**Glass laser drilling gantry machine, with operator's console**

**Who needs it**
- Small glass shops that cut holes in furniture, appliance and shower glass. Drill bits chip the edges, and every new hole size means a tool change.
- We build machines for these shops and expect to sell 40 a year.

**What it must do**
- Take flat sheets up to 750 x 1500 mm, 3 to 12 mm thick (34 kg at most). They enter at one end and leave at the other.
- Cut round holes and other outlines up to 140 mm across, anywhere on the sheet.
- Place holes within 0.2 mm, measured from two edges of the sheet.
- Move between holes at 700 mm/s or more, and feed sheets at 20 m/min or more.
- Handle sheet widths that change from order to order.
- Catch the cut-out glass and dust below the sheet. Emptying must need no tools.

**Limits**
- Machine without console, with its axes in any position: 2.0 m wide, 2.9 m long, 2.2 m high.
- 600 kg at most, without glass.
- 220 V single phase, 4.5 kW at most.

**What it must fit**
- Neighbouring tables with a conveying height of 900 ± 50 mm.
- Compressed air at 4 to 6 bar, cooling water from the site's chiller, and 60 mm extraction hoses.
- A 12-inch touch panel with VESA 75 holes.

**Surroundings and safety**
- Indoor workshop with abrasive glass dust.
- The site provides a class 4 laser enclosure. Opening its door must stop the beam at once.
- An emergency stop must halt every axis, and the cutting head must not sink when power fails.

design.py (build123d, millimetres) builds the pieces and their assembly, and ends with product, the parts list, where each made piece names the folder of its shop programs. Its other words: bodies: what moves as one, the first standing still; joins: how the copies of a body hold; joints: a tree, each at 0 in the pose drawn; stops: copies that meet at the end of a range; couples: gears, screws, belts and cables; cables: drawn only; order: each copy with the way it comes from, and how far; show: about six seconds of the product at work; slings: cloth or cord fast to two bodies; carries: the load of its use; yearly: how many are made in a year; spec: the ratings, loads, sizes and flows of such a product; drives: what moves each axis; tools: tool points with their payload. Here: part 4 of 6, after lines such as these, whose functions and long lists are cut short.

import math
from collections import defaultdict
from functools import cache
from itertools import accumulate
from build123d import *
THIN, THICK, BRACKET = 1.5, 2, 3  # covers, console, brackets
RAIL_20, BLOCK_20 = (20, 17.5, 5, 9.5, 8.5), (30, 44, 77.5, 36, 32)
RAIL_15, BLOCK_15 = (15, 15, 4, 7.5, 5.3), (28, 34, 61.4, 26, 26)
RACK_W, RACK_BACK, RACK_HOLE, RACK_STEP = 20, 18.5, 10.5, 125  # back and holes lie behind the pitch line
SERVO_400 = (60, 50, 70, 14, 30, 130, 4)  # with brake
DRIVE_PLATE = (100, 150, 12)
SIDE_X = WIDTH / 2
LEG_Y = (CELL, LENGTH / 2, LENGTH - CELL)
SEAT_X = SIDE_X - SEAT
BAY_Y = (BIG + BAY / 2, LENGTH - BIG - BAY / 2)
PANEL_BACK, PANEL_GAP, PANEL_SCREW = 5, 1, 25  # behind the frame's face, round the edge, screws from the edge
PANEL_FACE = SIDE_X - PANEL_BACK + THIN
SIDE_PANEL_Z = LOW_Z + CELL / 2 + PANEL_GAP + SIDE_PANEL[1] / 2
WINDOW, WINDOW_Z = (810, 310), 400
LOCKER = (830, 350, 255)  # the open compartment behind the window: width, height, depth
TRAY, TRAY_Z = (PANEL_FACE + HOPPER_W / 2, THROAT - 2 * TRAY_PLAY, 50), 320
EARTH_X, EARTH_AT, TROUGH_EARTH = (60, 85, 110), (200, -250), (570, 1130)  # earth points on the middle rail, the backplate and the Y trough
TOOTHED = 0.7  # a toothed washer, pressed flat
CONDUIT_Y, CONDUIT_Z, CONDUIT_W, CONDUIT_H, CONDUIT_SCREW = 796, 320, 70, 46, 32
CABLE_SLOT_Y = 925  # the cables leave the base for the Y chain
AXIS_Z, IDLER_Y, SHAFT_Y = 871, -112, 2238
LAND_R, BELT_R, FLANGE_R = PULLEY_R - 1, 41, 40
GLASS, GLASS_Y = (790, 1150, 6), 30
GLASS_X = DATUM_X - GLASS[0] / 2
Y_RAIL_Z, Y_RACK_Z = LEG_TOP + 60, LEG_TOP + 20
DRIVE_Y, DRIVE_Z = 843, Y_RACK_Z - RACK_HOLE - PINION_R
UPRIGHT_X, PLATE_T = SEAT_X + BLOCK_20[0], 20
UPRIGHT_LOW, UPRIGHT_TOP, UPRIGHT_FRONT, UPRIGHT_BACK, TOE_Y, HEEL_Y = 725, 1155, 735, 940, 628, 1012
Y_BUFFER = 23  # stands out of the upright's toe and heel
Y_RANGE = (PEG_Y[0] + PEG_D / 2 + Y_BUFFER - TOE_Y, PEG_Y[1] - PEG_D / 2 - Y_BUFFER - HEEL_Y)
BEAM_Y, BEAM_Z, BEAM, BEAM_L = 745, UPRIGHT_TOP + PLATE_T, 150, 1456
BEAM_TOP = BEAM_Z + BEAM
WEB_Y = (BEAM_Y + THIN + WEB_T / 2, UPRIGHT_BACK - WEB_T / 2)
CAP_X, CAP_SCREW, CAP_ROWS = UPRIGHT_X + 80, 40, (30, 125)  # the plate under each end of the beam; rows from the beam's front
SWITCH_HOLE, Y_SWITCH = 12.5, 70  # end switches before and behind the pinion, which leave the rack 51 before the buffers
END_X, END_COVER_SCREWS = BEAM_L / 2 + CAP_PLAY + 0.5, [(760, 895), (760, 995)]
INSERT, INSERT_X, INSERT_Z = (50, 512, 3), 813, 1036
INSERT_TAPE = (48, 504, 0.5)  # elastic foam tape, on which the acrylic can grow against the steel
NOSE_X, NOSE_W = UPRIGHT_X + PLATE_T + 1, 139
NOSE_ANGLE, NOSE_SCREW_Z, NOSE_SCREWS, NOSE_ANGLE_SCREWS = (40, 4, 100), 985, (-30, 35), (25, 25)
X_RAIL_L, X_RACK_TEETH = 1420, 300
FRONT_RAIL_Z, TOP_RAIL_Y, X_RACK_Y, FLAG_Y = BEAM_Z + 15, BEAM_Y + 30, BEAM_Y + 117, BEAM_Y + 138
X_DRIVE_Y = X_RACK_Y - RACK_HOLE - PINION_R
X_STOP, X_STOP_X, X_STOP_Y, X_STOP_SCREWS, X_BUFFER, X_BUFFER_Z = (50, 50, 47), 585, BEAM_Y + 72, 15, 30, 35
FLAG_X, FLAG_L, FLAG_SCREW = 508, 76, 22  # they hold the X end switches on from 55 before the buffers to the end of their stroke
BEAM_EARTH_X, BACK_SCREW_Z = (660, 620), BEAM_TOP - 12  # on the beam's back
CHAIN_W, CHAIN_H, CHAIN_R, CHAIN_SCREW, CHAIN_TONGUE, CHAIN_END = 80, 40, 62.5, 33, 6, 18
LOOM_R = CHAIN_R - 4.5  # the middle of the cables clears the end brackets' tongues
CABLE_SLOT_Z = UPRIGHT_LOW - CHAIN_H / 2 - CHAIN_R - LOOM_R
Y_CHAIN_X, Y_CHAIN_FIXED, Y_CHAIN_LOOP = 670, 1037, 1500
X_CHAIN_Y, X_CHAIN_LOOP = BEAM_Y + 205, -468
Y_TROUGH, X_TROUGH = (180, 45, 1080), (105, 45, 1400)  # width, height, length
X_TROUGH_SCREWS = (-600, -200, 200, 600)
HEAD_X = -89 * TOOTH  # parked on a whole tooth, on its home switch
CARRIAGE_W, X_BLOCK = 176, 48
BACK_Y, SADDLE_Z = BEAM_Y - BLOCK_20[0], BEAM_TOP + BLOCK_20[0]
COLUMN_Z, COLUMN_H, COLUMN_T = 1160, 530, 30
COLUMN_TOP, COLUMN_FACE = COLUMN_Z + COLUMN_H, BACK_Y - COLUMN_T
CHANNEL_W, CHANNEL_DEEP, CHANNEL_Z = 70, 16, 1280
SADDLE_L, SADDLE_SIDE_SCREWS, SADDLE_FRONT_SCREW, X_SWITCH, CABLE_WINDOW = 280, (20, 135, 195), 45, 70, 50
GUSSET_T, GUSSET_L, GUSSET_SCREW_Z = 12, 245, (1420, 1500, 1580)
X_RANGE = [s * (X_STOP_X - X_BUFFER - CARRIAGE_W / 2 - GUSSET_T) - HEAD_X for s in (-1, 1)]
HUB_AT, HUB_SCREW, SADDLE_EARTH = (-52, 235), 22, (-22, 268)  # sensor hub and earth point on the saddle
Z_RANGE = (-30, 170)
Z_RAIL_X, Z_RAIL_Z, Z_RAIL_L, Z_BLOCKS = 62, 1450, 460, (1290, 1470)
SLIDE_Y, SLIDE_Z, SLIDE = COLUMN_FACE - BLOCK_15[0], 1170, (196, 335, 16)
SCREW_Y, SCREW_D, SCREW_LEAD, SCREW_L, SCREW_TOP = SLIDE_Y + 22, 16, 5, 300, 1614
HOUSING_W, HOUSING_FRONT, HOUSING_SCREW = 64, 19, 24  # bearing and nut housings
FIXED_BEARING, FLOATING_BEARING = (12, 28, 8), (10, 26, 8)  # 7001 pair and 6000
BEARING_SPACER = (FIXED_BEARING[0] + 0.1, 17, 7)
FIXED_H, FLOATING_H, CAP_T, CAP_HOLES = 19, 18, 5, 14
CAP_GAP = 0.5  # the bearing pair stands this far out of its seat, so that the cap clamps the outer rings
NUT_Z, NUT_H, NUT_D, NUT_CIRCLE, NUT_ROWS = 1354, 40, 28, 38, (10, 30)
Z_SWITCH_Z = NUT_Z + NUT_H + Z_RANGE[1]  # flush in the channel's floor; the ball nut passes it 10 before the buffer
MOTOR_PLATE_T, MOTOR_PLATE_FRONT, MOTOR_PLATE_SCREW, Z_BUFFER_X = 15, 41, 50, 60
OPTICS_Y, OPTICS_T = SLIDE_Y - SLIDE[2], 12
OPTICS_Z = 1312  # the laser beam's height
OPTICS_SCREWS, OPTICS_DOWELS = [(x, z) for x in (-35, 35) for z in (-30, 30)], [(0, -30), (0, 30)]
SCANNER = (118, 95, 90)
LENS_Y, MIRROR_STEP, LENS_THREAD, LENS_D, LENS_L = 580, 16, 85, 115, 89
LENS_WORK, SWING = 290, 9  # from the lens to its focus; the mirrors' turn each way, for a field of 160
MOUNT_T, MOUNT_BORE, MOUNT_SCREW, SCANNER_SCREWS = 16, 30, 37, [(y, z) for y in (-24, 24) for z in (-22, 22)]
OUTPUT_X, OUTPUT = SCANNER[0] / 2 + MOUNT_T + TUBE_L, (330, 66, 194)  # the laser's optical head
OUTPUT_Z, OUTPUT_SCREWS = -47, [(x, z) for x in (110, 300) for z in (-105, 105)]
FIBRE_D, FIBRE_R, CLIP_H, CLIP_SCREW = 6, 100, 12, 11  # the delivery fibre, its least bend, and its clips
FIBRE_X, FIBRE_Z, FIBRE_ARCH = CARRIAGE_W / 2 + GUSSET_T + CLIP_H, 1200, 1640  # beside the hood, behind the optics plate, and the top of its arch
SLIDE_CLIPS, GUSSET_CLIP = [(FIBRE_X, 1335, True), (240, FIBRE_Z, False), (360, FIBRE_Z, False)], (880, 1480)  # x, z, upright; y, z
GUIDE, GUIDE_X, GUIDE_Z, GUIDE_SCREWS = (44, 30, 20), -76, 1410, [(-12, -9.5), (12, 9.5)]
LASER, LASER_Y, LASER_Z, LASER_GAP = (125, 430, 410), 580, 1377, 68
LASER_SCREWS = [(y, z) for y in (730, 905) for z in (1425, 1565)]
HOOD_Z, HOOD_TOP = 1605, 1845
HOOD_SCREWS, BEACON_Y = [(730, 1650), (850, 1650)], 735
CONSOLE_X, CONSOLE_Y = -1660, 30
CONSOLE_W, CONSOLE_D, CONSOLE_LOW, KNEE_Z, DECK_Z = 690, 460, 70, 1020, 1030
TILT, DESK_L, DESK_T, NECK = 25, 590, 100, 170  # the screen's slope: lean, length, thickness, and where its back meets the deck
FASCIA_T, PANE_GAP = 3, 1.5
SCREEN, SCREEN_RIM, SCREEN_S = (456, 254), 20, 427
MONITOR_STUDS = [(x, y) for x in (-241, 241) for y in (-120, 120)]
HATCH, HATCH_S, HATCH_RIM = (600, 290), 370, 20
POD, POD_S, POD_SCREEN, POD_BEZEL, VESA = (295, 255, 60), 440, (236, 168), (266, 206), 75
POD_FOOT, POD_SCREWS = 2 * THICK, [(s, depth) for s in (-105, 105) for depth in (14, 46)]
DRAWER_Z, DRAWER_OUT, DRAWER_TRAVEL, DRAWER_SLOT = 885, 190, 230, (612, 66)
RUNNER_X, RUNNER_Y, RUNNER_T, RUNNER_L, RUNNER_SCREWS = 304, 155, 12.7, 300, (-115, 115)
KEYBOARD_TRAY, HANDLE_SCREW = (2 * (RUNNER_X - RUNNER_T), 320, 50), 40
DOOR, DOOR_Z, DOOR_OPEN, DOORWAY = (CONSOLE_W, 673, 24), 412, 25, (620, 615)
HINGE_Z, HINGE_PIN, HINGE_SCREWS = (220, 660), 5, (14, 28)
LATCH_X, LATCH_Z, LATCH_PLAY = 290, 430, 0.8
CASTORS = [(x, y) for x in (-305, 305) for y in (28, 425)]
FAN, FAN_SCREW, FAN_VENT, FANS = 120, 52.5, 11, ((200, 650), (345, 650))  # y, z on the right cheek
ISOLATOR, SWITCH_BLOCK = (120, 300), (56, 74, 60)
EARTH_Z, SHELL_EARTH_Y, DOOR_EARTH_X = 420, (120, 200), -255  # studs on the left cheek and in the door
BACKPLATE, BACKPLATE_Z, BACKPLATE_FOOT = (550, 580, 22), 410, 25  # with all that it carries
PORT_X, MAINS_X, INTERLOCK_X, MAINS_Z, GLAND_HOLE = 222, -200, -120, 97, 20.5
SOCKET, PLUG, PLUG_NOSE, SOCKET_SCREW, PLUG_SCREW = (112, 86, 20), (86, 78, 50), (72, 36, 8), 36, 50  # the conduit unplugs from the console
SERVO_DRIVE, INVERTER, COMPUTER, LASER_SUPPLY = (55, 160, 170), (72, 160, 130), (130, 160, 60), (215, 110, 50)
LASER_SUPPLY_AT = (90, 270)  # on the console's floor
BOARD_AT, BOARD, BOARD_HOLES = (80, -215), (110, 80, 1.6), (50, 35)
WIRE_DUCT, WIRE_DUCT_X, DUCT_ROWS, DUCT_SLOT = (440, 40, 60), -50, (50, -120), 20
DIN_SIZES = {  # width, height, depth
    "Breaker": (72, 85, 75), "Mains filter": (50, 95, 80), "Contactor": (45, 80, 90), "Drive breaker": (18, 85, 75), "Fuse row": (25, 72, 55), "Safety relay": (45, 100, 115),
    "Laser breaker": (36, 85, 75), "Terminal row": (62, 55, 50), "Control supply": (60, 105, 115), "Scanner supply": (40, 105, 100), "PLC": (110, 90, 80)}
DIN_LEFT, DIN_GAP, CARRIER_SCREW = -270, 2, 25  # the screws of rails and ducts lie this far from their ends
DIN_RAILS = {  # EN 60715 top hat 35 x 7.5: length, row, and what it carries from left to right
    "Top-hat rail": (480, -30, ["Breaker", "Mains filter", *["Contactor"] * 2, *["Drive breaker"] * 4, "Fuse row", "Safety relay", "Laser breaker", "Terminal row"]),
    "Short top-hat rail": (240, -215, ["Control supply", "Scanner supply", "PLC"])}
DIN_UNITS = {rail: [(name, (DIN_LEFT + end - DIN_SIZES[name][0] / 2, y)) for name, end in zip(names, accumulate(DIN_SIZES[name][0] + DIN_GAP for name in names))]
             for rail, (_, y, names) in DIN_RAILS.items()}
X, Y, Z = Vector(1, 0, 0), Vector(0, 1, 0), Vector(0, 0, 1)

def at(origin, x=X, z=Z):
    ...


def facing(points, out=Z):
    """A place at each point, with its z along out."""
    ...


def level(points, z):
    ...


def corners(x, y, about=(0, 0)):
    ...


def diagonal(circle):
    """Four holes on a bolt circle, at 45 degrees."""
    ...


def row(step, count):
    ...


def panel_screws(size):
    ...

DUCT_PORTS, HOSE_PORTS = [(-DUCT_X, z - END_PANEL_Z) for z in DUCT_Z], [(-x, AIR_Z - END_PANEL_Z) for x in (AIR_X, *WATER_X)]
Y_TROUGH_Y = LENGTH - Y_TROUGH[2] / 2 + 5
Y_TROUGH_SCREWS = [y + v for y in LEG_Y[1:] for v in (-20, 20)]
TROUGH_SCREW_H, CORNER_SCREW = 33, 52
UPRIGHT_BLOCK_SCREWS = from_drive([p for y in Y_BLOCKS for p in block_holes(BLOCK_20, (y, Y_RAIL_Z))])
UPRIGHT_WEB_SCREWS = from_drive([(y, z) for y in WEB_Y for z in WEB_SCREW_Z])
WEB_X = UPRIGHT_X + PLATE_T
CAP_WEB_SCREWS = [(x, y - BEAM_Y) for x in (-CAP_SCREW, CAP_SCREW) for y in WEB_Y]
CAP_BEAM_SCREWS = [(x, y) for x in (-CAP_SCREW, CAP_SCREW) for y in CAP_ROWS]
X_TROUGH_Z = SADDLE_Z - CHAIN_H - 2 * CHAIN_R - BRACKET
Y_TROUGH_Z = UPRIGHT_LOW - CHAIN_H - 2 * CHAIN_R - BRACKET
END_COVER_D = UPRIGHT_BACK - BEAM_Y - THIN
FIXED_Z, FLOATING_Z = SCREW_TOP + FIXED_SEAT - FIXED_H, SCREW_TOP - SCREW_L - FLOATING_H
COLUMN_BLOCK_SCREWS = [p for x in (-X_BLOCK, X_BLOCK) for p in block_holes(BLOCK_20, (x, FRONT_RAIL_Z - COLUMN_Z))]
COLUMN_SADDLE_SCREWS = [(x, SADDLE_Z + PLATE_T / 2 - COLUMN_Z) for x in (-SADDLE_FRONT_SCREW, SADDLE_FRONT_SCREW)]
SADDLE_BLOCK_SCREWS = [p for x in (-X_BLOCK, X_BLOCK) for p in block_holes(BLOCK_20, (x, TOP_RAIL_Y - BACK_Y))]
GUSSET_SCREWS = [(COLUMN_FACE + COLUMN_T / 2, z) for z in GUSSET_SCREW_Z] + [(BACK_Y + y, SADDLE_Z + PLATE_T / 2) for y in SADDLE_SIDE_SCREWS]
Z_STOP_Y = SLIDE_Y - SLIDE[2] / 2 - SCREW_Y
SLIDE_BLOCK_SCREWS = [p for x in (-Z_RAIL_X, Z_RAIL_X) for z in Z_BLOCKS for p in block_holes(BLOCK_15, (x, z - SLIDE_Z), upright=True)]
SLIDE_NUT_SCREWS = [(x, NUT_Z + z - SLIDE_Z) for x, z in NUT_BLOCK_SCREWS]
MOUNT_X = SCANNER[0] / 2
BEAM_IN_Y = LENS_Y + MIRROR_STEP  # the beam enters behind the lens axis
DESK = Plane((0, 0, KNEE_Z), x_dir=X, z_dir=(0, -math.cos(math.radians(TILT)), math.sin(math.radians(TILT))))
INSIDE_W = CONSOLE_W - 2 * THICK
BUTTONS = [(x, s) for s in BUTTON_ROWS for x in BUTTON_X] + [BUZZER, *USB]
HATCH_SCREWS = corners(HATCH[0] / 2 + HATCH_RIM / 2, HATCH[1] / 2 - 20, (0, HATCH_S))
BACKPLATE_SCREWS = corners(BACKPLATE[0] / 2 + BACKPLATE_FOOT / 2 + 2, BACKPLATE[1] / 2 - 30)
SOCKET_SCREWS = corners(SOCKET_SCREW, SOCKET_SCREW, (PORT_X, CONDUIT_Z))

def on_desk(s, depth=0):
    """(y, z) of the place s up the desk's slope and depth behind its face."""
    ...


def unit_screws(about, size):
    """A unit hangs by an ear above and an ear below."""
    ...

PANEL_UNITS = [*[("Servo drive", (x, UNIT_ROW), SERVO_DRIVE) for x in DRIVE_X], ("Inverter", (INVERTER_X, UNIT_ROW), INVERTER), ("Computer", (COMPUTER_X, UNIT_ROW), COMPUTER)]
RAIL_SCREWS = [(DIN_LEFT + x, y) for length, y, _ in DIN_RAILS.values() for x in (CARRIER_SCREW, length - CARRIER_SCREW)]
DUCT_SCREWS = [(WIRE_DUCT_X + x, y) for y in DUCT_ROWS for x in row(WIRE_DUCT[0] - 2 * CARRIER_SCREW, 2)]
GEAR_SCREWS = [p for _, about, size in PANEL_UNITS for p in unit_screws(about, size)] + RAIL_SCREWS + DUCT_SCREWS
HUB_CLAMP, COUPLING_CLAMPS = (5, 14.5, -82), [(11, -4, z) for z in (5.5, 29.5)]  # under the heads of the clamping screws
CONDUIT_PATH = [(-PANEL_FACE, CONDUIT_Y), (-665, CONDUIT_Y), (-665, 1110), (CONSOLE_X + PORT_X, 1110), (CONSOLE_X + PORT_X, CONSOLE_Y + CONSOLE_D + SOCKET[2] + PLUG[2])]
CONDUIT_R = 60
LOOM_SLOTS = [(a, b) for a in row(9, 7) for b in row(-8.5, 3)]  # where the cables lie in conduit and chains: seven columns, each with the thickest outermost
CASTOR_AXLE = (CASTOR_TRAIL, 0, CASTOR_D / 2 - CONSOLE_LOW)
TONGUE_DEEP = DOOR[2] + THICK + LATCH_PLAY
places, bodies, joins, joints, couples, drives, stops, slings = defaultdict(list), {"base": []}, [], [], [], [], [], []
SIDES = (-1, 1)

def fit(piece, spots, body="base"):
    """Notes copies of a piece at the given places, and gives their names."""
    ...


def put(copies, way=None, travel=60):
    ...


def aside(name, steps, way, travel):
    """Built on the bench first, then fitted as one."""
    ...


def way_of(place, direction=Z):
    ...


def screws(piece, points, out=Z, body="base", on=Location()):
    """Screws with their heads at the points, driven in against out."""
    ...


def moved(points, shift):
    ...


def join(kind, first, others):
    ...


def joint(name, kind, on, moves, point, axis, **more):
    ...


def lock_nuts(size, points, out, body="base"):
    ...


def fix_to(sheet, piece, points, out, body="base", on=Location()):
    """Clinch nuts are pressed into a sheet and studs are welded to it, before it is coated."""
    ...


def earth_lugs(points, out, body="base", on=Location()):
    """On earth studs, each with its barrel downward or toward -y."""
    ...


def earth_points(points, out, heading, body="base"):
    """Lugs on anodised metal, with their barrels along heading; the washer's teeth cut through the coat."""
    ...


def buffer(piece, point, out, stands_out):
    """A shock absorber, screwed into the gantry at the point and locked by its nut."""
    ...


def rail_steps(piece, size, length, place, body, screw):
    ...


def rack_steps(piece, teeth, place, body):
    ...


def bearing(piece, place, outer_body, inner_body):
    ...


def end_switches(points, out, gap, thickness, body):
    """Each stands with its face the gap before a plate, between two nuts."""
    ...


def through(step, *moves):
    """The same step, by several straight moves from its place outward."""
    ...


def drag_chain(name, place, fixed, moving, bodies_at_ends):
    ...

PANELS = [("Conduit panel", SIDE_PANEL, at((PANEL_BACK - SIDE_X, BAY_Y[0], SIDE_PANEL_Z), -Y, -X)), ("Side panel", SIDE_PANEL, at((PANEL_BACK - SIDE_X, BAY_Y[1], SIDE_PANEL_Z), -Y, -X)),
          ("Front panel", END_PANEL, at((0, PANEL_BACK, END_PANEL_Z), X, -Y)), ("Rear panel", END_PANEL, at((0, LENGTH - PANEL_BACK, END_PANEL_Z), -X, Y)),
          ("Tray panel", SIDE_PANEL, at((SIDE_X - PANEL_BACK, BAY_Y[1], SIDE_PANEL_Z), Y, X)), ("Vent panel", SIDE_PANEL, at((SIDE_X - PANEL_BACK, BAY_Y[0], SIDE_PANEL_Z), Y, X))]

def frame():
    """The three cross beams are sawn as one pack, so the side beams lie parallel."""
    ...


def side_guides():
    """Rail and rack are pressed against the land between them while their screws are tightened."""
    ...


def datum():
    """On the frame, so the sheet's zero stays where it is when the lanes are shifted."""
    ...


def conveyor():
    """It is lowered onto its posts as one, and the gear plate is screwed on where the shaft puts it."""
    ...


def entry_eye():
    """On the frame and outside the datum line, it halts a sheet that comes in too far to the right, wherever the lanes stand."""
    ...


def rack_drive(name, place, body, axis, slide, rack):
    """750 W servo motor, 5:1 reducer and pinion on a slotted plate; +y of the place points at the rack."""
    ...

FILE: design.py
def gantry():
    g, steps = "gantry", []
    joint("Y", "slide", "base", g, (SIDE_X, DRIVE_Y, Y_RAIL_Z), Y, range=Y_RANGE)
    for s, hand in zip(SIDES, ("left", "right")):
        plate, cap = at((s * UPRIGHT_X, DRIVE_Y, DRIVE_Z), s * Y, s * X), at((s * CAP_X, BEAM_Y, UPRIGHT_TOP))
        bench = [put(fit(f"Upright {hand}", plate, g))]
        for k, (y, out) in enumerate(((TOE_Y, -Y), (HEEL_Y, Y))):
            absorber, fitting = buffer("Y buffer", (s * (UPRIGHT_X + PLATE_T / 2), y, Y_RAIL_Z), out, Y_BUFFER)
            bench += fitting
            stops.append({"joint": "Y", "at": Y_RANGE[k], "between": [*absorber, f"Stop post-{s + 2 + k}"]})
        if s > 0:
            bench += end_switches([(SEAT_X + RACK_W + 2, DRIVE_Y + v, Y_RACK_Z + 3) for v in (-Y_SWITCH, Y_SWITCH)], X, UPRIGHT_X - SEAT_X - RACK_W - 2, PLATE_T, g)
        bench += [put(fit("Upright web", [at((s * WEB_X, y, UPRIGHT_LOW), s * X, -s * Y) for y in WEB_Y], g), s * X)]
        bench += [screws("Screw M6x25", [(s * x, y, 7) for x, y in UPRIGHT_WEB_SCREWS], -Z, g, plate)]
        top = fit("Upright cap", cap, g)
        bench += [put(top, Z), screws("Screw M6x25", level(CAP_WEB_SCREWS, PLATE_T - 7), Z, g, cap)]
        if s > 0:
            dowels = fit("Dowel", [cap * Pos(0, y, PLATE_T - 10) for y in CAP_ROWS], g)
            join("press", top, dowels)
            bench += [put(dowels, Z)]
        steps += aside(f"upright {hand}", bench, s * X, 100) + [screws("Screw M5x20", [(s * x, y, PLATE_T - 6) for x, y in UPRIGHT_BLOCK_SCREWS], Z, g, plate)]
    bench = [put(fit("Beam", at((0, BEAM_Y, BEAM_Z), Y, X), g))]
    for rail in (at((0, BEAM_Y, FRONT_RAIL_Z), X, -Y), at((0, TOP_RAIL_Y, BEAM_TOP))):
        bench += rail_steps("X rail", RAIL_20, X_RAIL_L, rail, g, "Screw M5x20")
        bench += [put(fit("Guide block 20", [rail * Pos(HEAD_X + x, 0) for x in (-X_BLOCK, X_BLOCK)], "carriage"), -X, 480)]
    steps += aside("beam", bench, Z, 60)
    for s in SIDES:  # the left ones are tightened last, after the gantry has been run from end to end
        holes = [(s * CAP_X + x, BEAM_Y + y, UPRIGHT_TOP) for x, y in CAP_BEAM_SCREWS]
        steps += [through(step, Z * -50, X * 250 * s) for step in (put(fit("Washer M8", facing(holes, -Z), g)), screws("Screw M8x35", moved(holes, Z * -1.6), -Z, g))]
    for s, hand in zip(SIDES, ("left", "right")):
        steps += rack_drive(f"Y {hand}", at((s * (WEB_X + DRIVE_PLATE[2]), DRIVE_Y, DRIVE_Z), -s * Y, -s * X), g, X, "Y", f"Y rack-{1 + (s > 0)}")
    drives.append({"joint": "Y", "by": ["Servo 750 stator-2", "Servo 750 rotor-2"], "rated": 1260, "peak": 3780, "speed": 800})  # 2 x 2.39 N m x 5 x 0.95 / 18 mm: the left motor is paired with this one
    steps += rack_steps("X rack", X_RACK_TEETH, at((0, X_RACK_Y - RACK_HOLE, BEAM_TOP), -X), g)
    steps += [put(fit("X flag", [at((s * FLAG_X, BEAM_Y + BEAM, BEAM_TOP), Y, X) for s in SIDES], g), Y)]
    steps += [screws("Screw M5x12", [(s * FLAG_X + u, BEAM_Y + BEAM + BRACKET, BACK_SCREW_Z) for s in SIDES for u in (-FLAG_SCREW, FLAG_SCREW)], Y, g)]
    steps += [step for x, heading in zip(BEAM_EARTH_X, (X, -Z)) for step in earth_points([(x, BEAM_Y + BEAM, BACK_SCREW_Z)], Y, heading, g)]
    for s, end in zip(SIDES, X_RANGE):
        place = at((s * (X_STOP_X + X_STOP[0] / 2), X_STOP_Y, BEAM_TOP), s * X)
        absorber, fitting = buffer("X buffer", (s * X_STOP_X, X_STOP_Y, BEAM_TOP + X_BUFFER_Z), -s * X, X_BUFFER)
        steps += [put(fit("X stop", place, g), Z), screws("Screw M6x45", [(0, y, X_STOP[2] - 12) for y in (-X_STOP_SCREWS, X_STOP_SCREWS)], Z, g, place), *fitting]
        stops.append({"joint": "X", "at": end, "between": [f"Carriage gusset-{1 + (s > 0)}", *absorber]})
    trough_at = at((0, BEAM_Y + BEAM, X_TROUGH_Z), Y, X)
    holes = [(BRACKET, TROUGH_SCREW_H, z) for z in X_TROUGH_SCREWS]
    steps += [put(fit("X trough", trough_at, g), Y), put(fit("Toothed washer M5", [trough_at * spot for spot in facing(holes, X)], g), Y, 20)]  # they earth the trough
    return steps + [screws("Button screw M5x10", moved(holes, X * TOOTHED), X, g, trough_at)]


def ball_screw_unit():
    c, turning, axis = "carriage", "Z screw", Pos(HEAD_X, SCREW_Y)
    up = lambda z: axis * Pos(0, 0, z)
    screw, nut = fit("Ball screw", up(SCREW_TOP), turning), fit("Ball nut", up(NUT_Z + NUT_H), "slide")
    cap_z = FIXED_Z + FIXED_H + CAP_GAP
    fixed = [put(fit("Fixed housing", up(FIXED_Z), c)), *[put(bearing("Fixed bearing", up(SCREW_TOP + k * FIXED_BEARING[2]), c, turning), Z, 30) for k in range(2)]]
    fixed += [put(fit("Bearing cap", up(cap_z), c), Z), screws("Screw M4x12", level(corners(CAP_HOLES, CAP_HOLES), cap_z + CAP_T), Z, c, axis)]
    housing_copy, ring, coupling = fit("Nut housing", up(NUT_Z), "slide"), fit("Z ring buffer", up(SCREW_TOP - SCREW_L), c), fit("Coupling", up(SCREW_TOP + 38), turning)
    bench = [put(screw + nut), put(housing_copy, -Z, 110), screws("Screw M5x20", level(diagonal(NUT_CIRCLE), NUT_Z + NUT_H + 10), Z, "slide", axis)]
    bench += aside("fixed end", fixed, Z, 70) + [put(fit("Bearing spacer", up(cap_z), turning), Z), put(fit("Bearing nut", up(cap_z + BEARING_SPACER[2]), turning), Z), put(coupling, Z)]
    rings, floating = bearing("Floating bearing", up(SCREW_TOP - SCREW_L - FLOATING_BEARING[2]), c, turning), fit("Floating housing", up(FLOATING_Z), c)
    bench += [put(ring, -Z), put(rings, -Z), put(fit("Circlip", up(SCREW_TOP - SCREW_L - 9.05), turning), -Z), put(floating, -Z)]
    steps = aside("ball screw", bench, -Y, 100)
    steps += [screws("Screw M6x45", [(x, 7 - HOUSING_FRONT, z) for x in (-HOUSING_SCREW, HOUSING_SCREW) for z in (FIXED_Z + FIXED_H / 2, FLOATING_Z + FLOATING_H / 2)], -Y, c, axis)]
    top = COLUMN_TOP + MOTOR_PLATE_T
    motor = at((HEAD_X, SCREW_Y, top), Y, -Z)
    bumper = fit("Z buffer", at((HEAD_X + Z_BUFFER_X, SCREW_Y + Z_STOP_Y, COLUMN_TOP), X, -Z), c)
    stator, rotor = fit("Servo 400 stator", motor, c), fit("Servo 400 rotor", motor, turning)
    bench = [put(fit("Motor plate", up(COLUMN_TOP), c)), put(bumper, -Z, 20)]
    steps += [*aside("motor plate", bench, Z, 60), screws("Screw M6x20", [(x, BACK_Y - COLUMN_T / 2 - SCREW_Y, top - 7) for x in (-MOTOR_PLATE_SCREW, MOTOR_PLATE_SCREW)], Z, c, axis)]
    steps += [put(stator + rotor, Z), screws("Screw M4x20", level(diagonal(SERVO_400[2]), top + 8), Z, c, axis)]
    steps += [screws("Screw M4x12", COUPLING_CLAMPS, -Y, turning, up(SCREW_TOP + 38))]
    join("clamp", coupling, screw + rotor)
    join("glue", ring, floating)
    joint("Z screw", "hinge", c, turning, (HEAD_X, SCREW_Y, SCREW_TOP), Z)
    couples.append({"follows": "Z screw", "drive": "Z", "ratio": -360 / SCREW_LEAD, "between": screw + nut, "unit": True})
    drives.append({"joint": "Z", "by": stator + rotor, "rated": 1430, "peak": 4300, "speed": 100, "brake": True})  # 1.27 N m x 2 pi x 0.9 / 5 mm
    stops.extend([{"joint": "Z", "at": Z_RANGE[0], "between": housing_copy + ring}, {"joint": "Z", "at": Z_RANGE[1], "between": ["Slide plate-1", *bumper]}])
    return steps


def fibre_clip(place, body):
    return [put(fit("Fibre clip", place, body), way_of(place), 30), screws("Button screw M4x10", [(0, CLIP_SCREW, 3)], Z, body, place)]


def carriage():
    c = "carriage"
    joint("X", "slide", "gantry", c, (HEAD_X, TOP_RAIL_Y, BEAM_TOP), X, range=X_RANGE)
    joint("Z", "slide", c, "slide", (HEAD_X, SLIDE_Y, Z_RAIL_Z), Z, range=Z_RANGE)
    saddle, column = at((HEAD_X, BACK_Y, SADDLE_Z)), at((HEAD_X, BACK_Y, COLUMN_Z), X, -Y)
    chain = drag_chain("X", at((X_CHAIN_LOOP, X_CHAIN_Y, SADDLE_Z - CHAIN_H / 2 - CHAIN_R), -X, Y), -X_CHAIN_LOOP, HEAD_X - X_CHAIN_LOOP, ("gantry", c))
    fixed_end, moving_end = ([(x, X_CHAIN_Y + v) for v in (-CHAIN_SCREW, CHAIN_SCREW)] for x in (0, HEAD_X))
    steps = [put(chain, Z, 200), screws("Button screw M5x16", level(fixed_end, X_TROUGH_Z), -Z, "gantry"), lock_nuts(5, level(fixed_end, X_TROUGH_Z + BRACKET + CHAIN_TONGUE), Z, "gantry")]
    switches = end_switches([(HEAD_X + x, FLAG_Y, BEAM_TOP + 8) for x in (-X_SWITCH, X_SWITCH)], Z, SADDLE_Z - BEAM_TOP - 8, PLATE_T, c)
    steps += aside("saddle", [put(fit("Carriage saddle", saddle, c)), *switches], Z, 60)
    steps += [screws("Screw M5x20", level(SADDLE_BLOCK_SCREWS, PLATE_T - 6), Z, c, saddle)]
    steps += [screws("Screw M5x30", level(moving_end, SADDLE_Z + PLATE_T - 6), Z, c), lock_nuts(5, level(moving_end, SADDLE_Z - CHAIN_TONGUE), -Z, c)]
    steps += rack_drive("X", at((HEAD_X, X_DRIVE_Y, SADDLE_Z + PLATE_T + DRIVE_PLATE[2]), -X, -Z), c, Z, "X", "X rack-1")
    drives.append({"joint": "X", "by": ["Servo 750 stator-3", "Servo 750 rotor-3"], "rated": 630, "peak": 1890, "speed": 800})
    switch, nut = (facing([(HEAD_X, y, Z_SWITCH_Z)], Y) for y in (COLUMN_FACE + CHANNEL_DEEP, BACK_Y))
    steps += aside("column", [put(fit("Carriage column", column, c)), put(fit("End switch", switch, c), Y, 30), put(fit("Switch nut", nut, c), Y, 55)], -Y, 80)
    steps += [screws("Screw M5x20", level(COLUMN_BLOCK_SCREWS, COLUMN_T - 16), Z, c, column)]
    steps += [screws("Screw M6x25", level(COLUMN_SADDLE_SCREWS, COLUMN_T - 17), Z, c, column)]
    hub = saddle * at((*HUB_AT, PLATE_T), Y)
    steps += [put(fit("Carriage sensor hub", hub, c), Z), screws("Screw M4x12", [(x, 0, 4) for x in (-HUB_SCREW, HUB_SCREW)], Z, c, hub)]
    steps += earth_points([(saddle * Pos(*SADDLE_EARTH, PLATE_T)).position], Z, -Y, c)
    for s in SIDES:
        inner, outer = HEAD_X + s * CARRIAGE_W / 2, HEAD_X + s * (CARRIAGE_W / 2 + GUSSET_T)
        steps += [put(fit("Carriage gusset", at((min(inner, outer), COLUMN_FACE, SADDLE_Z), Y, X), c), Z, 400), screws("Screw M6x25", [(outer, y, z) for y, z in GUSSET_SCREWS], s * X, c)]
    steps += fibre_clip(at((HEAD_X + FIBRE_X - CLIP_H, *GUSSET_CLIP), Z, X), c)
    for x in (-Z_RAIL_X, Z_RAIL_X):
        rail = at((HEAD_X + x, COLUMN_FACE, Z_RAIL_Z), Z, -Y)
        steps += rail_steps("Z rail", RAIL_15, Z_RAIL_L, rail, c, "Screw M4x20") + [put(fit("Guide block 15", [rail * Pos(z - Z_RAIL_Z, 0) for z in Z_BLOCKS], "slide"), Z, 450)]
    return steps + ball_screw_unit()


def optics():
    b, plate, back = "slide", at((HEAD_X, SLIDE_Y, SLIDE_Z), X, -Y), at((HEAD_X, OPTICS_Y, OPTICS_Z), X, -Y)
    slide, dowels = fit("Slide plate", plate, b), fit("Dowel", [back * Pos(x, z, -10) for x, z in OPTICS_DOWELS], b)
    join("press", slide, dowels)
    steps = [put(slide, -Y), screws("Screw M4x16", level(SLIDE_BLOCK_SCREWS, SLIDE[2] - 5), Z, b, plate), screws("Screw M6x20", level(SLIDE_NUT_SCREWS, SLIDE[2] - 7), Z, b, plate), put(dowels, -Y)]
    guide = at((HEAD_X + GUIDE_X, OPTICS_Y - GUIDE[2], GUIDE_Z), X, Y)
    steps += [put(fit("Cable guide", guide, b), -Y), screws("Screw M4x30", level(GUIDE_SCREWS, 0), -Z, b, guide)]
    mount = at((HEAD_X + MOUNT_X, BEAM_IN_Y, OPTICS_Z), Y, X)
    bench = [put(fit("Optics plate", back, b)), put(fit("Scanner mount", mount, b), -Y), screws("Screw M6x16", [(MOUNT_X + MOUNT_T / 2, z, 6.5) for z in (-MOUNT_SCREW, MOUNT_SCREW)], -Z, b, back)]
    bench += [step for x, z, upright in SLIDE_CLIPS for step in fibre_clip(at((HEAD_X + x, OPTICS_Y, z), Z if upright else X, Y), b)]
    steps += aside("optics plate", bench, -Y, 60) + [screws("Screw M6x20", level(OPTICS_SCREWS, OPTICS_T - 6.5), Z, b, back)]
    head = Pos(HEAD_X, LENS_Y, OPTICS_Z)
    unit = fit("Scan head", head, b)
    for name, piece, place in (("mirror X", "First mirror", head * at((0, MIRROR_STEP, 12), X + Y)), ("mirror Y", "Second mirror", head * at((-17, 0, 0), Y + Z, -X))):
        pair = fit("Galvo stator", place, b) + fit(piece, place, name)
        unit += pair
        joint(name, "hinge", b, name, place.position, way_of(place), range=[-SWING, SWING])
        drives.append({"joint": name, "by": pair, "rated": 0.02, "peak": 0.1, "speed": 1350})
    lens = head * Pos(0, 0, -SCANNER[2] / 2)
    steps += [put(unit, -X, 30), screws("Screw M5x20", level(SCANNER_SCREWS, MOUNT_T - 6), Z, b, mount), put(fit("Field lens", lens, b) + fit("Field lens glass", lens, b), -Z, 30)]
    output = Pos(HEAD_X + OUTPUT_X, OPTICS_Y - OPTICS_T, OPTICS_Z + OUTPUT_Z)
    ears = [output * Pos(0, 0, z) for _, z in OUTPUT_SCREWS[:2]]
    steps += [put(fit("Beam tube", mount * Pos(0, 0, MOUNT_T), b), X), put(fit("Optical head", output, b) + fit("Optical head flange", output, b) + fit("Optical head ear", ears, b), X)]
    return steps + [screws("Screw M5x16", [(x, -6, z) for x, z in OUTPUT_SCREWS], -Y, b, output)]


LASER_X = HEAD_X - CARRIAGE_W / 2 - GUSSET_T - LASER_GAP
FIBRE_OUT = Vector(LASER_X - 90, LASER_Y + LASER[1], LASER_Z + LASER[2] - 35)


def covers():
    c, g, half = "carriage", "gantry", CARRIAGE_W / 2 + GUSSET_T
    top = at((HEAD_X, BEACON_Y, HOOD_TOP), Y, X)
    wall, cheeks = fit("Hood wall", top, c), fit("Hood cheek", [top * Pos(0, 0, s * (half + THIN / 2)) for s in SIDES], c)
    join("weld", wall, cheeks)  # TIG, ground flush; so are all the covers
    beacon = Pos(top.position)
    hood = [put(wall), put(cheeks[:1], -X), put(cheeks[1:], X), put(fit("Beacon base", beacon, c) + fit("Beacon dome", beacon, c), Z), put(fit("Ring nut M22", beacon * Pos(0, 0, -THIN - 5), c), -Z, 30)]
    steps = aside("hood", hood, Z, 300) + [screws("Button screw M4x8", [(HEAD_X + s * (half + THIN), y, z) for y, z in HOOD_SCREWS], s * X, c) for s in SIDES]
    laser = Pos(LASER_X, LASER_Y, LASER_Z)
    bench = [put(fit("Laser source", laser, c) + fit("Laser front", laser, c) + fit("Fibre boot", at(FIBRE_OUT, X, Y), c))]
    steps += aside("laser", bench + [put(fit("Laser spacer", facing([(LASER_X, y, z) for y, z in LASER_SCREWS], X), c), X, 30)], -X, 60)
    steps += [through(screws("Screw M8x25", [(HEAD_X - CARRIAGE_W / 2, y, z) for y, z in LASER_SCREWS], X, c), X * 27, Y * 400)]
    trough_at = at((SIDE_X, Y_TROUGH_Y, Y_TROUGH_Z), X, -Y)
    loop = at((Y_CHAIN_X, Y_CHAIN_LOOP, UPRIGHT_LOW - CHAIN_H / 2 - CHAIN_R), Y, X)
    fixed_end, moving_end = ([(Y_CHAIN_X + u, y) for u in (-CHAIN_SCREW, CHAIN_SCREW)] for y in (Y_CHAIN_FIXED, WEB_Y[1]))
    floor = [(SIDE_X + CORNER_SCREW, y) for y in Y_TROUGH_SCREWS]
    steps += [put(fit("Corner bracket", [at((SIDE_X, y, Y_TROUGH_Z), Y) for y in LEG_Y[1:]]), X, 100), screws("Screw M6x20", [(SIDE_X + 10, y, Y_TROUGH_Z - CORNER_SCREW) for y in Y_TROUGH_SCREWS], X)]
    channel, stud = fit("Y trough", trough_at), [(*TROUGH_EARTH, Y_TROUGH_Z + BRACKET)]
    steps += aside("Y trough set", [put(channel), fix_to(channel, "Earth stud", stud, Z), *earth_lugs(stud, Z)], X, 200)
    steps += [screws("Screw M6x20", level(floor, Y_TROUGH_Z + BRACKET)), lock_nuts(6, level(floor, Y_TROUGH_Z - 10), -Z)]
    steps += [put(drag_chain("Y", loop, Y_CHAIN_LOOP - Y_CHAIN_FIXED, Y_CHAIN_LOOP - WEB_Y[1], ("base", g)), Y, 1200)]
    steps += [screws("Button screw M5x16", level(fixed_end, Y_TROUGH_Z), -Z), lock_nuts(5, level(fixed_end, Y_TROUGH_Z + BRACKET + CHAIN_TONGUE), Z)]
    steps += [screws("Screw M5x16", level(moving_end, UPRIGHT_LOW - CHAIN_TONGUE), -Z, g)]
    web_face = BEAM_Y + THIN
    for s, hand in zip(SIDES, ("left", "right")):
        angle = at((s * (NOSE_X + THIN), web_face, NOSE_SCREW_Z), s * X, -s * Z)
        steps += [put(fit("Nose angle", angle, g), -Y), screws("Screw M5x12", [(NOSE_ANGLE_SCREWS[0], NOSE_ANGLE[1], z) for z in row(2 * NOSE_ANGLE_SCREWS[1], 2)], Y, g, angle)]
        nose = lambda x: at((s * (NOSE_X + x), web_face, NOSE_SCREW_Z), Y, X)
        wall, inner, outer = fit("Nose wall", nose(NOSE_W / 2), g), fit("Nose inner cheek", nose(THIN / 2), g), fit("Nose outer cheek", nose(NOSE_W - THIN / 2), g)
        join("weld", wall, inner + outer)
        steps += aside(f"nose cover {hand}", [put(wall), put(inner, -s * X), put(outer, s * X)], -Y, 200)
        steps += [screws("Button screw M4x8", [(s * NOSE_X, web_face + NOSE_SCREWS[0], NOSE_SCREW_Z + v) for v in row(2 * NOSE_SCREWS[1], 2)], -s * X, g)]
        end = lambda y: at((s * END_X, y, INSERT_Z), s * X, -s * Y)
        wall, cheeks = fit("End cover wall", end(web_face + END_COVER_D / 2), g), fit("End cover cheek", [end(BEAM_Y + THIN / 2), end(UPRIGHT_BACK + THIN / 2)], g)
        tape = fit("Insert tape", at((s * INSERT_X, BEAM_Y, INSERT_Z), X, -Y), g)
        insert = fit("Cover insert", at((s * INSERT_X, BEAM_Y - INSERT_TAPE[2], INSERT_Z), X, -Y), g)
        join("weld", wall, cheeks)
        join("glue", tape, cheeks[:1] + insert)
        steps += aside(f"end cover {hand}", [put(wall), put(cheeks[:1], -Y), put(cheeks[1:], Y), put(tape, -Y), put(insert, -Y)], s * X, 200)
        steps += [screws("Button screw M4x8", [(s * x, y, z) for x, z in END_COVER_SCREWS], out, g) for y, out in ((BEAM_Y, -Y), (UPRIGHT_BACK + THIN, Y))]
    return steps


def panels():
    steps = []
    grommets = {"Rear panel": [*[("Hose grommet", point) for point in HOSE_PORTS], *[("Duct grommet", point) for point in DUCT_PORTS]],
                "Vent panel": [("Slot grommet", (CABLE_SLOT_Y - BAY_Y[0], CABLE_SLOT_Z - SIDE_PANEL_Z))]}
    for piece, size, place in PANELS:
        sheet = fit(piece, place)
        if piece == "Front panel":
            locker = Pos(0, PANEL_BACK, WINDOW_Z)
            wall, decks = fit("Locker wall", locker), fit("Locker deck", [locker * Pos(0, 0, z) for z in (-LOCKER[1] / 2 - THIN, LOCKER[1] / 2)])
            join("weld", wall, decks + sheet)
            steps += aside("locker", [put(wall), put(decks[:1], -Z), put(decks[1:], Z), put(sheet, -Y)], -Y, LOCKER[2] + 30)
        else:
            steps += [put(sheet, way_of(place), 30)]
        steps += [put(fit(name, place * Pos(*point)), way_of(place), 20) for name, point in grommets.get(piece, [])]
        steps += [screws("Button screw M5x10", level(panel_screws(size), THIN), Z, "base", place)]
    return steps


def chip_trays():
    """Each is drawn out through the right side to be emptied."""
    steps = []
    for k, (y, panel_copy) in enumerate(zip(BAY_Y, ("Vent panel-1", "Tray panel-1")), 1):
        name, face = f"chip tray {k}", at((PANEL_FACE, y, TRAY_Z + TRAY[2] / 2), Y, X)
        front = fit("Tray front", face, name)
        bench = [put(fit("Chip tray", Pos(PANEL_FACE - TRAY[0] / 2, y, TRAY_Z), name)), put(front, X), put(fit("Drawer handle", face * Pos(0, 0, THICK), name), X)]
        steps += aside(f"{name} set", bench + [screws("Screw M4x12", [(x, 0, -THIN) for x in (-HANDLE_SCREW, HANDLE_SCREW)], -Z, name, face)], X, TRAY[0] + 20)
        joint(name, "slide", "base", name, face.position, X, range=[0, TRAY[0]], comes_out=True)
        stops.append({"joint": name, "at": 0, "between": [*front, panel_copy]})
    return steps


CONSOLE = Pos(CONSOLE_X, CONSOLE_Y)
GEAR_PLANE = CONSOLE * at((0, CONSOLE_D - THICK - BACKPLATE[2], BACKPLATE_Z), X, -Y)
DOOR_PIN = CONSOLE * Pos(-CONSOLE_W / 2 - HINGE_PIN, 0)
DOOR_FACE = DOOR_PIN * Rot(0, 0, -DOOR_OPEN) * Pos(CONSOLE_W / 2 + HINGE_PIN, -DOOR[2])


def switchgear():
    on = lambda about: GEAR_PLANE * Pos(*about)
    plate, holes, stud = fit("Backplate", GEAR_PLANE), corners(*BOARD_HOLES, BOARD_AT), [(*EARTH_AT, 0)]
    fixed = (("Clinch nut M5", level(BACKPLATE_SCREWS, THICK - BACKPLATE[2]), Z), ("Clinch nut M4", level(GEAR_SCREWS, -THICK), -Z), ("Clinch nut M3", level(holes, -THICK), -Z), ("Earth stud", stud, Z))
    steps = [put(plate), *[fix_to(plate, *item, on=GEAR_PLANE) for item in fixed], *earth_lugs(stud, Z, on=GEAR_PLANE)]
    steps += [put(fit("Gear grommet", on((PORT_X, CONDUIT_Z - BACKPLATE_Z, -THICK))), -Y, 20)]
    for piece, about, size in PANEL_UNITS:
        steps += [put(fit(piece, on(about)), -Y), screws("Button screw M4x8", level(unit_screws(about, size), 4), Z, "base", GEAR_PLANE)]
    rails = {name: fit(name, on((DIN_LEFT + length / 2, y))) for name, (length, y, _) in DIN_RAILS.items()}
    steps += [put(sum(rails.values(), []) + fit("Wire duct", [on((WIRE_DUCT_X, y)) for y in DUCT_ROWS]), -Y)]
    steps += [screws("Button screw M4x6", level(RAIL_SCREWS, 1) + level(DUCT_SCREWS, 2), Z, "base", GEAR_PLANE)]
    for name, rail in rails.items():
        units = [fit(piece, on(about))[0] for piece, about in DIN_UNITS[name]]
        join("snap", rail, units)
        steps += [put(units, -Y, 30)]
    steps += [put(fit("Standoff", [on(p) for p in holes]), -Y), put(fit("Interface board", on((*BOARD_AT, 10))), -Y)]
    return steps + [screws("Screw M3x6", level(holes, 10 + BOARD[2]), Z, "base", GEAR_PLANE)]


def desk_fittings(front):
    desk, out = CONSOLE * DESK.location, DESK.z_dir
    fascia, screen = fit("Fascia", desk), desk * Pos(0, SCREEN_S)
    join("glue", fascia, front)  # foam tape; the buttons' nuts clamp it too
    monitor, pod = fit("Monitor", screen) + fit("Monitor display", screen), desk * Pos(CONSOLE_W / 2 + POD[0] / 2, POD_S)
    touch = fit("Touch panel", pod) + fit("Touch panel display", pod)
    joins.extend([*unit, "glue"] for unit in (monitor, touch))  # each display is bonded into its frame
    steps = [put(fascia, out), put(monitor, out, 80)]
    steps += [through(put(fit("Nut M4", [screen * spot for spot in facing(level(MONITOR_STUDS, -THICK), -Z)])), out * -55, DESK.y_dir * -50, out * -150)]
    kinds = [("Emergency stop", "Emergency stop head"), *[("Stop button", "Stop button head")] * 4, ("Start button", "Start button cap"), *[("Push button", "Push button cap")] * 4, ("Buzzer",), *[("USB socket",)] * 3]
    for pieces, point in zip(kinds, BUTTONS):
        steps += [put([fit(piece, desk * Pos(*point, FASCIA_T))[0] for piece in pieces], out)]
    steps += [through(put(fit("Ring nut M22", [desk * spot for spot in facing(level(BUTTONS, -THICK), -Z)])), out * -55, DESK.y_dir * 130, out * -150)]
    behind = pod * at((0, 0, 0), X, -Z)
    shell, foot = fit("Pod shell", behind), fit("Pod foot", behind * at((-POD[0] / 2, 0, 0), Y, X))
    join("weld", shell, foot)
    steps += aside("pod", [put(shell), put(foot, -X)], X, 60)
    steps += [through(screws("Button screw M5x8", [(POD_FOOT - POD[0] / 2, *p) for p in POD_SCREWS], X, "base", behind), X * 20, out * -100)]
    steps += [put(fit("Cable grommet", behind * at((-POD[0] / 2 - THICK, 0, POD[2] / 2), Y, X)), X, 20), put(touch, out, 80), put(fit("Pod back", behind * Pos(0, 0, POD[2])), -out)]
    steps += [screws("Button screw M4x10", level(corners(VESA / 2, VESA / 2), POD[2] + THICK), Z, "base", behind)]
    hatch = desk * at((0, HATCH_S, -DESK_T), X, -Z)
    return steps + [put(fit("Hatch", hatch), -out, 30), screws("Button screw M4x6", level(HATCH_SCREWS, -DESK_T - THIN), -Z, "base", desk)]


def drawer():
    d, steps = "drawer", []
    tray = CONSOLE * Pos(0, KEYBOARD_TRAY[1] / 2 - DRAWER_OUT, DRAWER_Z - KEYBOARD_TRAY[2] / 2)
    face = CONSOLE * at((0, -DRAWER_OUT, DRAWER_Z), X, -Y)
    for s in SIDES:
        place = CONSOLE * at((s * RUNNER_X, RUNNER_Y, DRAWER_Z), s * X, Y)
        pair = fit("Runner", place) + fit("Runner inner rail", place * Pos(0, 0, -DRAWER_OUT), d)
        steps += [put(pair, -Y, RUNNER_L + 30), through(screws("Button screw M4x6", [(-1.2, 0, z) for z in RUNNER_SCREWS], -X, "base", place), X * -30 * s, Y * -480)]
    front = fit("Drawer front", face, d)
    bench = [put(fit("Keyboard tray", tray, d)), put(front, -Y), put(fit("Drawer handle", face * Pos(0, 0, THICK), d), -Y), screws("Screw M4x12", [(x, 0, -THIN) for x in (-HANDLE_SCREW, HANDLE_SCREW)], -Z, d, face)]
    steps += aside("keyboard drawer", bench, -Y, 200)
    for s, y in ((s, RUNNER_Y + y - DRAWER_OUT) for s in SIDES for y in RUNNER_SCREWS):
        steps += [through(screws("Button screw M4x8", [(s * (KEYBOARD_TRAY[0] / 2 - THIN), y, DRAWER_Z)], -s * X, d, CONSOLE), X * -20 * s, Y * (-100 - y), Z * 100)]
    joint(d, "slide", "base", d, face.position, -Y, range=[-DRAWER_OUT, DRAWER_TRAVEL - DRAWER_OUT])
    stops.extend([{"joint": d, "at": -DRAWER_OUT, "between": [*front, "Console front-1"]}, {"joint": d, "at": DRAWER_TRAVEL - DRAWER_OUT, "between": pair[::-1]}])
    return steps

def door():
    pin, swung, face = DOOR_PIN, DOOR_PIN * Rot(0, 0, -DOOR_OPEN), DOOR_FACE
    latch, out = face * at((LATCH_X, 0, LATCH_Z), X, -Y), way_of(face, -Y)
    leaf, tongue_z = fit("Door", face * at((0, 0, DOOR_Z), X, Y), "door"), -TONGUE_DEEP - 3
    holes = lambda y: [(1, y, z + v) for z in HINGE_Z for v in (-HINGE_SCREWS[1], HINGE_SCREWS[1])]
    stud, lock = [(DOOR_EARTH_X, THICK, EARTH_Z)], fit("Latch", latch, "door") + fit("Latch handle", latch, "latch")
    bench = [put(leaf), fix_to(leaf, "Clinch nut M4", moved(holes(2 - HINGE_SCREWS[0]), X * (HINGE_PIN + THICK - 1)), X, "door", swung)]
    bench += [fix_to(leaf, "Earth stud", stud, Y, "door", face), *earth_lugs(stud, Y, "door", face), put(lock, out), put(fit("Ring nut M22", latch * Pos(0, 0, -THICK - 5), "door"), -out)]
    bench += [put(fit("Latch tongue", latch * Pos(0, 0, tongue_z), "latch"), -out), screws("Button screw M5x8", [(0, 0, tongue_z)], -Z, "latch", latch)]
    steps = [put(fit("Hinge", pin * Pos(0, 0, z)) + fit("Hinge door leaf", swung * Pos(0, 0, z), "door"), -X) for z in HINGE_Z]
    steps += [screws("Button screw M4x8", holes(HINGE_SCREWS[0]), -X, "base", pin), *aside("door set", bench, out, 80), screws("Button screw M4x8", holes(2 - HINGE_SCREWS[0]), -X, "door", swung)]
    joint("door", "hinge", "base", "door", pin.position + Z * DOOR_Z, -Z, range=[-DOOR_OPEN, 144])
    joint("latch", "hinge", "door", "latch", latch.position, -out, range=[0, 90], holds_by=lock)  # its own spring keeps it turned
    stops.append({"joint": "door", "at": -DOOR_OPEN, "between": [*leaf, "Console front-1"]})
    return steps


def console_shell(front):
    rear, floor = fit("Console rear", CONSOLE), fit("Console floor", CONSOLE * Pos(0, 0, CONSOLE_LOW))
    left, right = fit("Console cheek left", CONSOLE * at((-CONSOLE_W / 2, 0, 0), Y, X)), fit("Console cheek right", CONSOLE * at((INSIDE_W / 2, 0, 0), Y, X))

    def with_channel(cheek, s):
        place = CONSOLE * at((s * RUNNER_X, RUNNER_Y, DRAWER_Z), s * X, Y)
        channel = fit("Runner channel", place)
        join("weld", cheek, front + rear + floor + channel)
        return [put(cheek), *aside(f"runner channel {(s + 3) // 2}", [put(channel), fix_to(channel, "Clinch nut M4", [(THICK, 0, z) for z in RUNNER_SCREWS], X, on=place)], -s * X, 60)]

    studs = [(-INSIDE_W / 2, y, EARTH_Z) for y in SHELL_EARTH_Y]
    hinges = [(-INSIDE_W / 2, HINGE_SCREWS[0], z + v) for z in HINGE_Z for v in (-HINGE_SCREWS[1], HINGE_SCREWS[1])]
    steps = with_channel(left, -1) + [fix_to(left, "Clinch nut M4", hinges, X, on=CONSOLE), fix_to(left, "Earth stud", studs, X, on=CONSOLE)]
    steps += aside("floor sheet", [put(floor), fix_to(floor, "Clinch nut M4", level(unit_screws(LASER_SUPPLY_AT, LASER_SUPPLY), CONSOLE_LOW), -Z, on=CONSOLE)], X, 60) + [put(front, X)]
    nuts = [fix_to(rear, "Clinch nut M4", level(HATCH_SCREWS, THICK - DESK_T), Z, on=CONSOLE * DESK.location), fix_to(rear, "Clinch nut M4", [(x, CONSOLE_D - THICK, z) for x, z in SOCKET_SCREWS], -Y, on=CONSOLE)]
    steps += aside("rear sheet", [put(rear), *nuts], X, 60)
    steps += aside("right cheek", with_channel(right, 1) + [fix_to(right, "Clinch nut M5", [(INSIDE_W / 2, *on_desk(POD_S + s, depth)) for s, depth in POD_SCREWS], -X, on=CONSOLE)], X, 80)
    return steps + [through(step, X * 70, Y * -CONSOLE_D) for step in earth_lugs(studs, X, on=CONSOLE)]


def castors():
    steps = []
    for k, (x, y) in enumerate(CASTORS, 1):
        place, swivel, wheel = CONSOLE * at((x, y, CONSOLE_LOW), -Y if y < CONSOLE_D / 2 else -X), f"castor {k}", f"castor wheel {k}"
        axle = place * at(CASTOR_AXLE, X, Y)
        steps += [put(fit("Castor head", place) + fit("Castor fork", place, swivel) + fit("Castor wheel", axle, wheel), -Z)]
        steps += [through(put(fit("Lock nut M10", place * Pos(0, 0, BRACKET))), Z * 80, X * (-x / 5), Y * -CONSOLE_D)]
        joint(swivel, "hinge", "base", swivel, place.position, Z)
        joint(wheel, "hinge", swivel, wheel, axle.position, [round(v) for v in way_of(axle)])
    return steps


def console():
    front = fit("Console front", CONSOLE)
    bench = console_shell(front) + castors() + [put(fit("Fan", [CONSOLE * at((INSIDE_W / 2, y, z), Y, -X) for y, z in FANS]), -X)]
    bench += [screws("Button screw M4x10", [(CONSOLE_W / 2, *p) for fan in FANS for p in corners(FAN_SCREW, FAN_SCREW, fan)], X, "base", CONSOLE)]
    for piece, nut, x in (("Mains gland", "Gland nut", MAINS_X), ("Interlock socket", "Ring nut M22", INTERLOCK_X)):
        place = CONSOLE * at((x, CONSOLE_D, MAINS_Z), X, Y)
        bench += [put(fit(piece, place), Y), through(put(fit(nut, place * Pos(0, 0, -THICK - 5))), Y * -70, Z * 60, Y * -CONSOLE_D)]
    socket = CONSOLE * at((PORT_X, CONSOLE_D, CONDUIT_Z), X, Y)
    bench += [put(fit("Conduit socket", socket), Y), screws("Screw M4x12", level(corners(SOCKET_SCREW, SOCKET_SCREW), 6), Z, "base", socket)]
    bench += aside("switchgear", switchgear(), -Y, CONSOLE_D + 30) + [screws("Button screw M5x8", [(x, CONSOLE_D, BACKPLATE_Z + z) for x, z in BACKPLATE_SCREWS], Y, "base", CONSOLE)]
    supply = CONSOLE * Pos(*LASER_SUPPLY_AT, CONSOLE_LOW + BRACKET)
    bench += [through(put(fit("Laser supply", supply)), Z * 45, Y * -CONSOLE_D), through(screws("Button screw M4x10", level(unit_screws((0, 0), LASER_SUPPLY), 4), Z, "base", supply), Z * 60, Y * -CONSOLE_D)]
    switch = CONSOLE * at((CONSOLE_W / 2, *ISOLATOR), Y, X)
    bench += [through(put(fit("Isolator", switch)), X * -70, Y * -CONSOLE_D), put(fit("Isolator knob", switch), X)]
    bench += desk_fittings(front) + drawer() + door()
    base_end = [(-PANEL_FACE, CONDUIT_Y, CONDUIT_Z + v) for v in (-CONDUIT_SCREW, CONDUIT_SCREW)]
    grip = through(put(fit("Cord grip", at((THIN - PANEL_FACE, CONDUIT_Y, CONDUIT_Z), Y, X))), X * 100, Z * -CONDUIT_Z)
    steps = [put(fit("Conduit", Pos(-PANEL_FACE, CONDUIT_Y, CONDUIT_Z)), -X), grip, screws("Screw M4x16", moved(base_end, X * -4), -X)]
    plug = socket * Pos(0, 0, SOCKET[2])
    steps += [put(fit("Conduit plug", plug), -Y), screws("Screw M4x16", [(0, v, PLUG[2] + 4) for v in (-CONDUIT_SCREW, CONDUIT_SCREW)], Z, "base", plug)]
    return steps + aside("console", bench, -Y, 300) + [screws("Screw M4x12", [(u, 0, 5) for u in (-PLUG_SCREW, PLUG_SCREW)], Z, "base", plug)]


def sheet_of_glass():
    glass = fit("Glass sheet", Pos(GLASS_X, GLASS_Y + GLASS[1] / 2, AXIS_Z + BELT_R), "glass")
    joint("feed", "slide", "base", "glass", (GLASS_X, GLASS_Y, AXIS_Z + BELT_R), Y, range=[0, SHAFT_Y + 100], loose=True)
    return [put(glass, -Y, GLASS[1] + 250)]


order = frame() + panels() + chip_trays() + side_guides() + datum() + conveyor() + entry_eye() + gantry() + carriage() + optics() + covers() + console() + sheet_of_glass()


# ================================================================ cables and hoses
def cable(d, *way, finish="black rubber"):
    """A lead through corners (x, y, z) or (x, y, z, radius); a body's name stands before the corners that it carries."""
    body, knots = "base", []
    for item in way:
        if isinstance(item, str):
            body = item
        else:
            x, y, z, *radius = item
            knots.append((body, Vector(x, y, z), radius[0] if radius else 3.1 * d))
    heading = [(b[1] - a[1]).normalized() for a, b in zip(knots, knots[1:])]
    through = [(*knots[0][:2], heading[0])]
    for (body, corner, r), before, after in zip(knots[1:], heading, heading[1:]):
        tangent = r * math.tan(math.radians(before.get_angle(after)) / 2)
        through += [(body, corner - before * tangent, before), (body, corner + after * tangent, after)]
    through += [(*knots[-1][:2], heading[-1])]
    kept = [point for point, following in zip(through, through[1:]) if (point[1] - following[1]).length > 1] + through[-1:]
    return {"d": d, "finish": finish, "through": [[body, [round(v, 1) for v in point], [round(v, 3) for v in way]] for body, point, way in kept]}


POWER, TRUNK, ENCODER, EARTH, LEAD, WIRE, HOSE, WATER = 8, 7, 6, 5, 4, 3, 4, 8  # diameters
BLACK, ORANGE, GREEN, YELLOW_GREEN, BLUE = "black rubber", "#d06818 rubber", "#40a050 plastic", "#90b820 plastic", "#3078d0 plastic"
LEAD_Z, DROP_X = 808, -480  # under the lanes, and down between hopper and side panel
CLIMB_X, RISER_Y, TURN_X, BEHIND_BEAM = 440, 899, 780, BEAM_Y + BEAM + 16
RIGHT_THROUGH = ["laser control", "laser plus", "brake", "X motor", "laser minus", "X encoder", "Z motor", "scanner data", "Z encoder",
                 "Y left motor", "scanner supply", "Y left encoder", "Y right motor", "carriage hub", "Y right encoder"]
IN_CONDUIT = ["belt motor", "base hub 1", "pusher valve", "base earth", "base hub 2", "stop valve", *RIGHT_THROUGH]  # in the order of LOOM_SLOTS
IN_CHAINS = ["water 1", "Y switch 2", "trough earth", "water 2", "Y switch 1", "gantry earth", *RIGHT_THROUGH]


def on_gear(x, y, z):
    return tuple((GEAR_PLANE * Pos(x, y, z)).position)


def in_console(x, y, z):
    return CONSOLE_X + x, CONSOLE_Y + y, z


def on_head(*points):
    return [(HEAD_X + x, *rest) for x, *rest in points]


def unit_at(piece, k=0):
    return [about for units in DIN_UNITS.values() for name, about in units if name == piece][k]


def front(piece, u=0, v=0):
    x, y = unit_at(piece)
    return x + u, y + v, DIN_SIZES[piece][2]


def loom(name, wide, *middle):
    """The named cable's way in a loom whose middle runs through (x, y, z, radius); at the start its columns lie side by side along wide."""
    a, b = LOOM_SLOTS[(IN_CONDUIT if name in IN_CONDUIT else IN_CHAINS).index(name)]
    points = [Vector(p[:3]) for p in middle]
    heading = [(q - p).normalized() for p, q in zip(points, points[1:])]
    shift = wide * a + heading[0].cross(wide) * b
    way = [tuple(points[0] + shift)]
    for corner, point, before, after in zip(middle[1:], points[1:], heading, heading[1:]):
        mitre, inward = before + after, (after - before * after.dot(before)).normalized()
        way += [(*(point + shift - before * (shift.dot(mitre) / before.dot(mitre))), corner[3] - shift.dot(inward))]
        shift = shift.rotate(Axis((0, 0, 0), before.cross(after)), before.get_angle(after))
    return way + [tuple(points[-1] + shift)]


def from_console(name, plug, to_x=None):
    """From a plug on the backplate through socket, plug and conduit into the base, as far as to_x."""
    layer = 200 + 5 * IN_CONDUIT.index(name)
    *way, end = loom(name, X, on_gear(PORT_X, CONDUIT_Z - BACKPLATE_Z, layer), *[(x, y, CONDUIT_Z, CONDUIT_R) for x, y in CONDUIT_PATH[3:0:-1]], (0, CONDUIT_Y, CONDUIT_Z))
    return [on_gear(*plug), on_gear(*plug[:2], layer), *way] + ([] if to_x is None else [(to_x, *end[1:])])


def y_chain(name):
    """From where the loom climbs in the base, out through the side panel and round the Y chain."""
    loop, high = Y_CHAIN_LOOP + LOOM_R, CABLE_SLOT_Z + 2 * LOOM_R
    *way, end = loom(name, -Y, (CLIMB_X, CABLE_SLOT_Y, CONDUIT_Z), (CLIMB_X, CABLE_SLOT_Y, CABLE_SLOT_Z, 45), (Y_CHAIN_X, CABLE_SLOT_Y, CABLE_SLOT_Z, 60),
                     (Y_CHAIN_X, loop, CABLE_SLOT_Z, LOOM_R), (Y_CHAIN_X, loop, high, LOOM_R), (Y_CHAIN_X, WEB_Y[1] + 20, high))
    return [*way, "gantry", end]


def to_gantry(name, plug):
    across = loom(name, -Y, (0, CONDUIT_Y, CONDUIT_Z), (200, CONDUIT_Y, CONDUIT_Z, 60), (330, CABLE_SLOT_Y, CONDUIT_Z, 60), (CLIMB_X, CABLE_SLOT_Y, CONDUIT_Z, 45), (CLIMB_X, CABLE_SLOT_Y, CABLE_SLOT_Z))
    return from_console(name, plug) + across[1:-1] + y_chain(name)[1:]


def riser(name):
    """Up between the right webs and round the beam's end into the X trough."""
    z, top = CABLE_SLOT_Z + 2 * LOOM_R, X_TROUGH_Z + 48
    return loom(name, X, (Y_CHAIN_X, WEB_Y[1], z), (Y_CHAIN_X, RISER_Y, z, 35), (Y_CHAIN_X, RISER_Y, 950, 60), (Y_CHAIN_X, BEHIND_BEAM, 1010, 60),
                (Y_CHAIN_X, BEHIND_BEAM, 1090, 55), (TURN_X, BEHIND_BEAM, 1090, 55), (TURN_X, BEHIND_BEAM, top, 55), (X_TROUGH[2] / 2 + 10, BEHIND_BEAM, top))[1:]


def x_chain(name):
    """Round the X chain and up through the saddle's window; gives the way, and the x and y at which it rises."""
    middle, loop, x = SADDLE_Z - CHAIN_H / 2 - CHAIN_R, X_CHAIN_LOOP - LOOM_R, HEAD_X + CABLE_WINDOW
    *way, turn, end = loom(name, Y, (250, X_CHAIN_Y, middle - LOOM_R), (loop, X_CHAIN_Y, middle - LOOM_R, LOOM_R), (loop, X_CHAIN_Y, middle + LOOM_R, LOOM_R), (x, X_CHAIN_Y, middle + LOOM_R, 35), (x, X_CHAIN_Y, COLUMN_TOP))
    return [*way, "carriage", turn], (end[0] - HEAD_X, end[1])


def to_carriage(name, start, z):
    """From the Y chain's end to the height z above the saddle."""
    way, (x, y) = x_chain(name)
    return [*start, *riser(name), *way, *on_head((x, y, z))]


def to_laser(name, start, x, z):
    """To a place on the laser's back."""
    back, z = LASER_Y + LASER[1], LASER_Z + z
    return [*to_carriage(name, start, z), *on_head((-60, back + 50, z)), (LASER_X + x, back + 50, z), (LASER_X + x, back, z)]
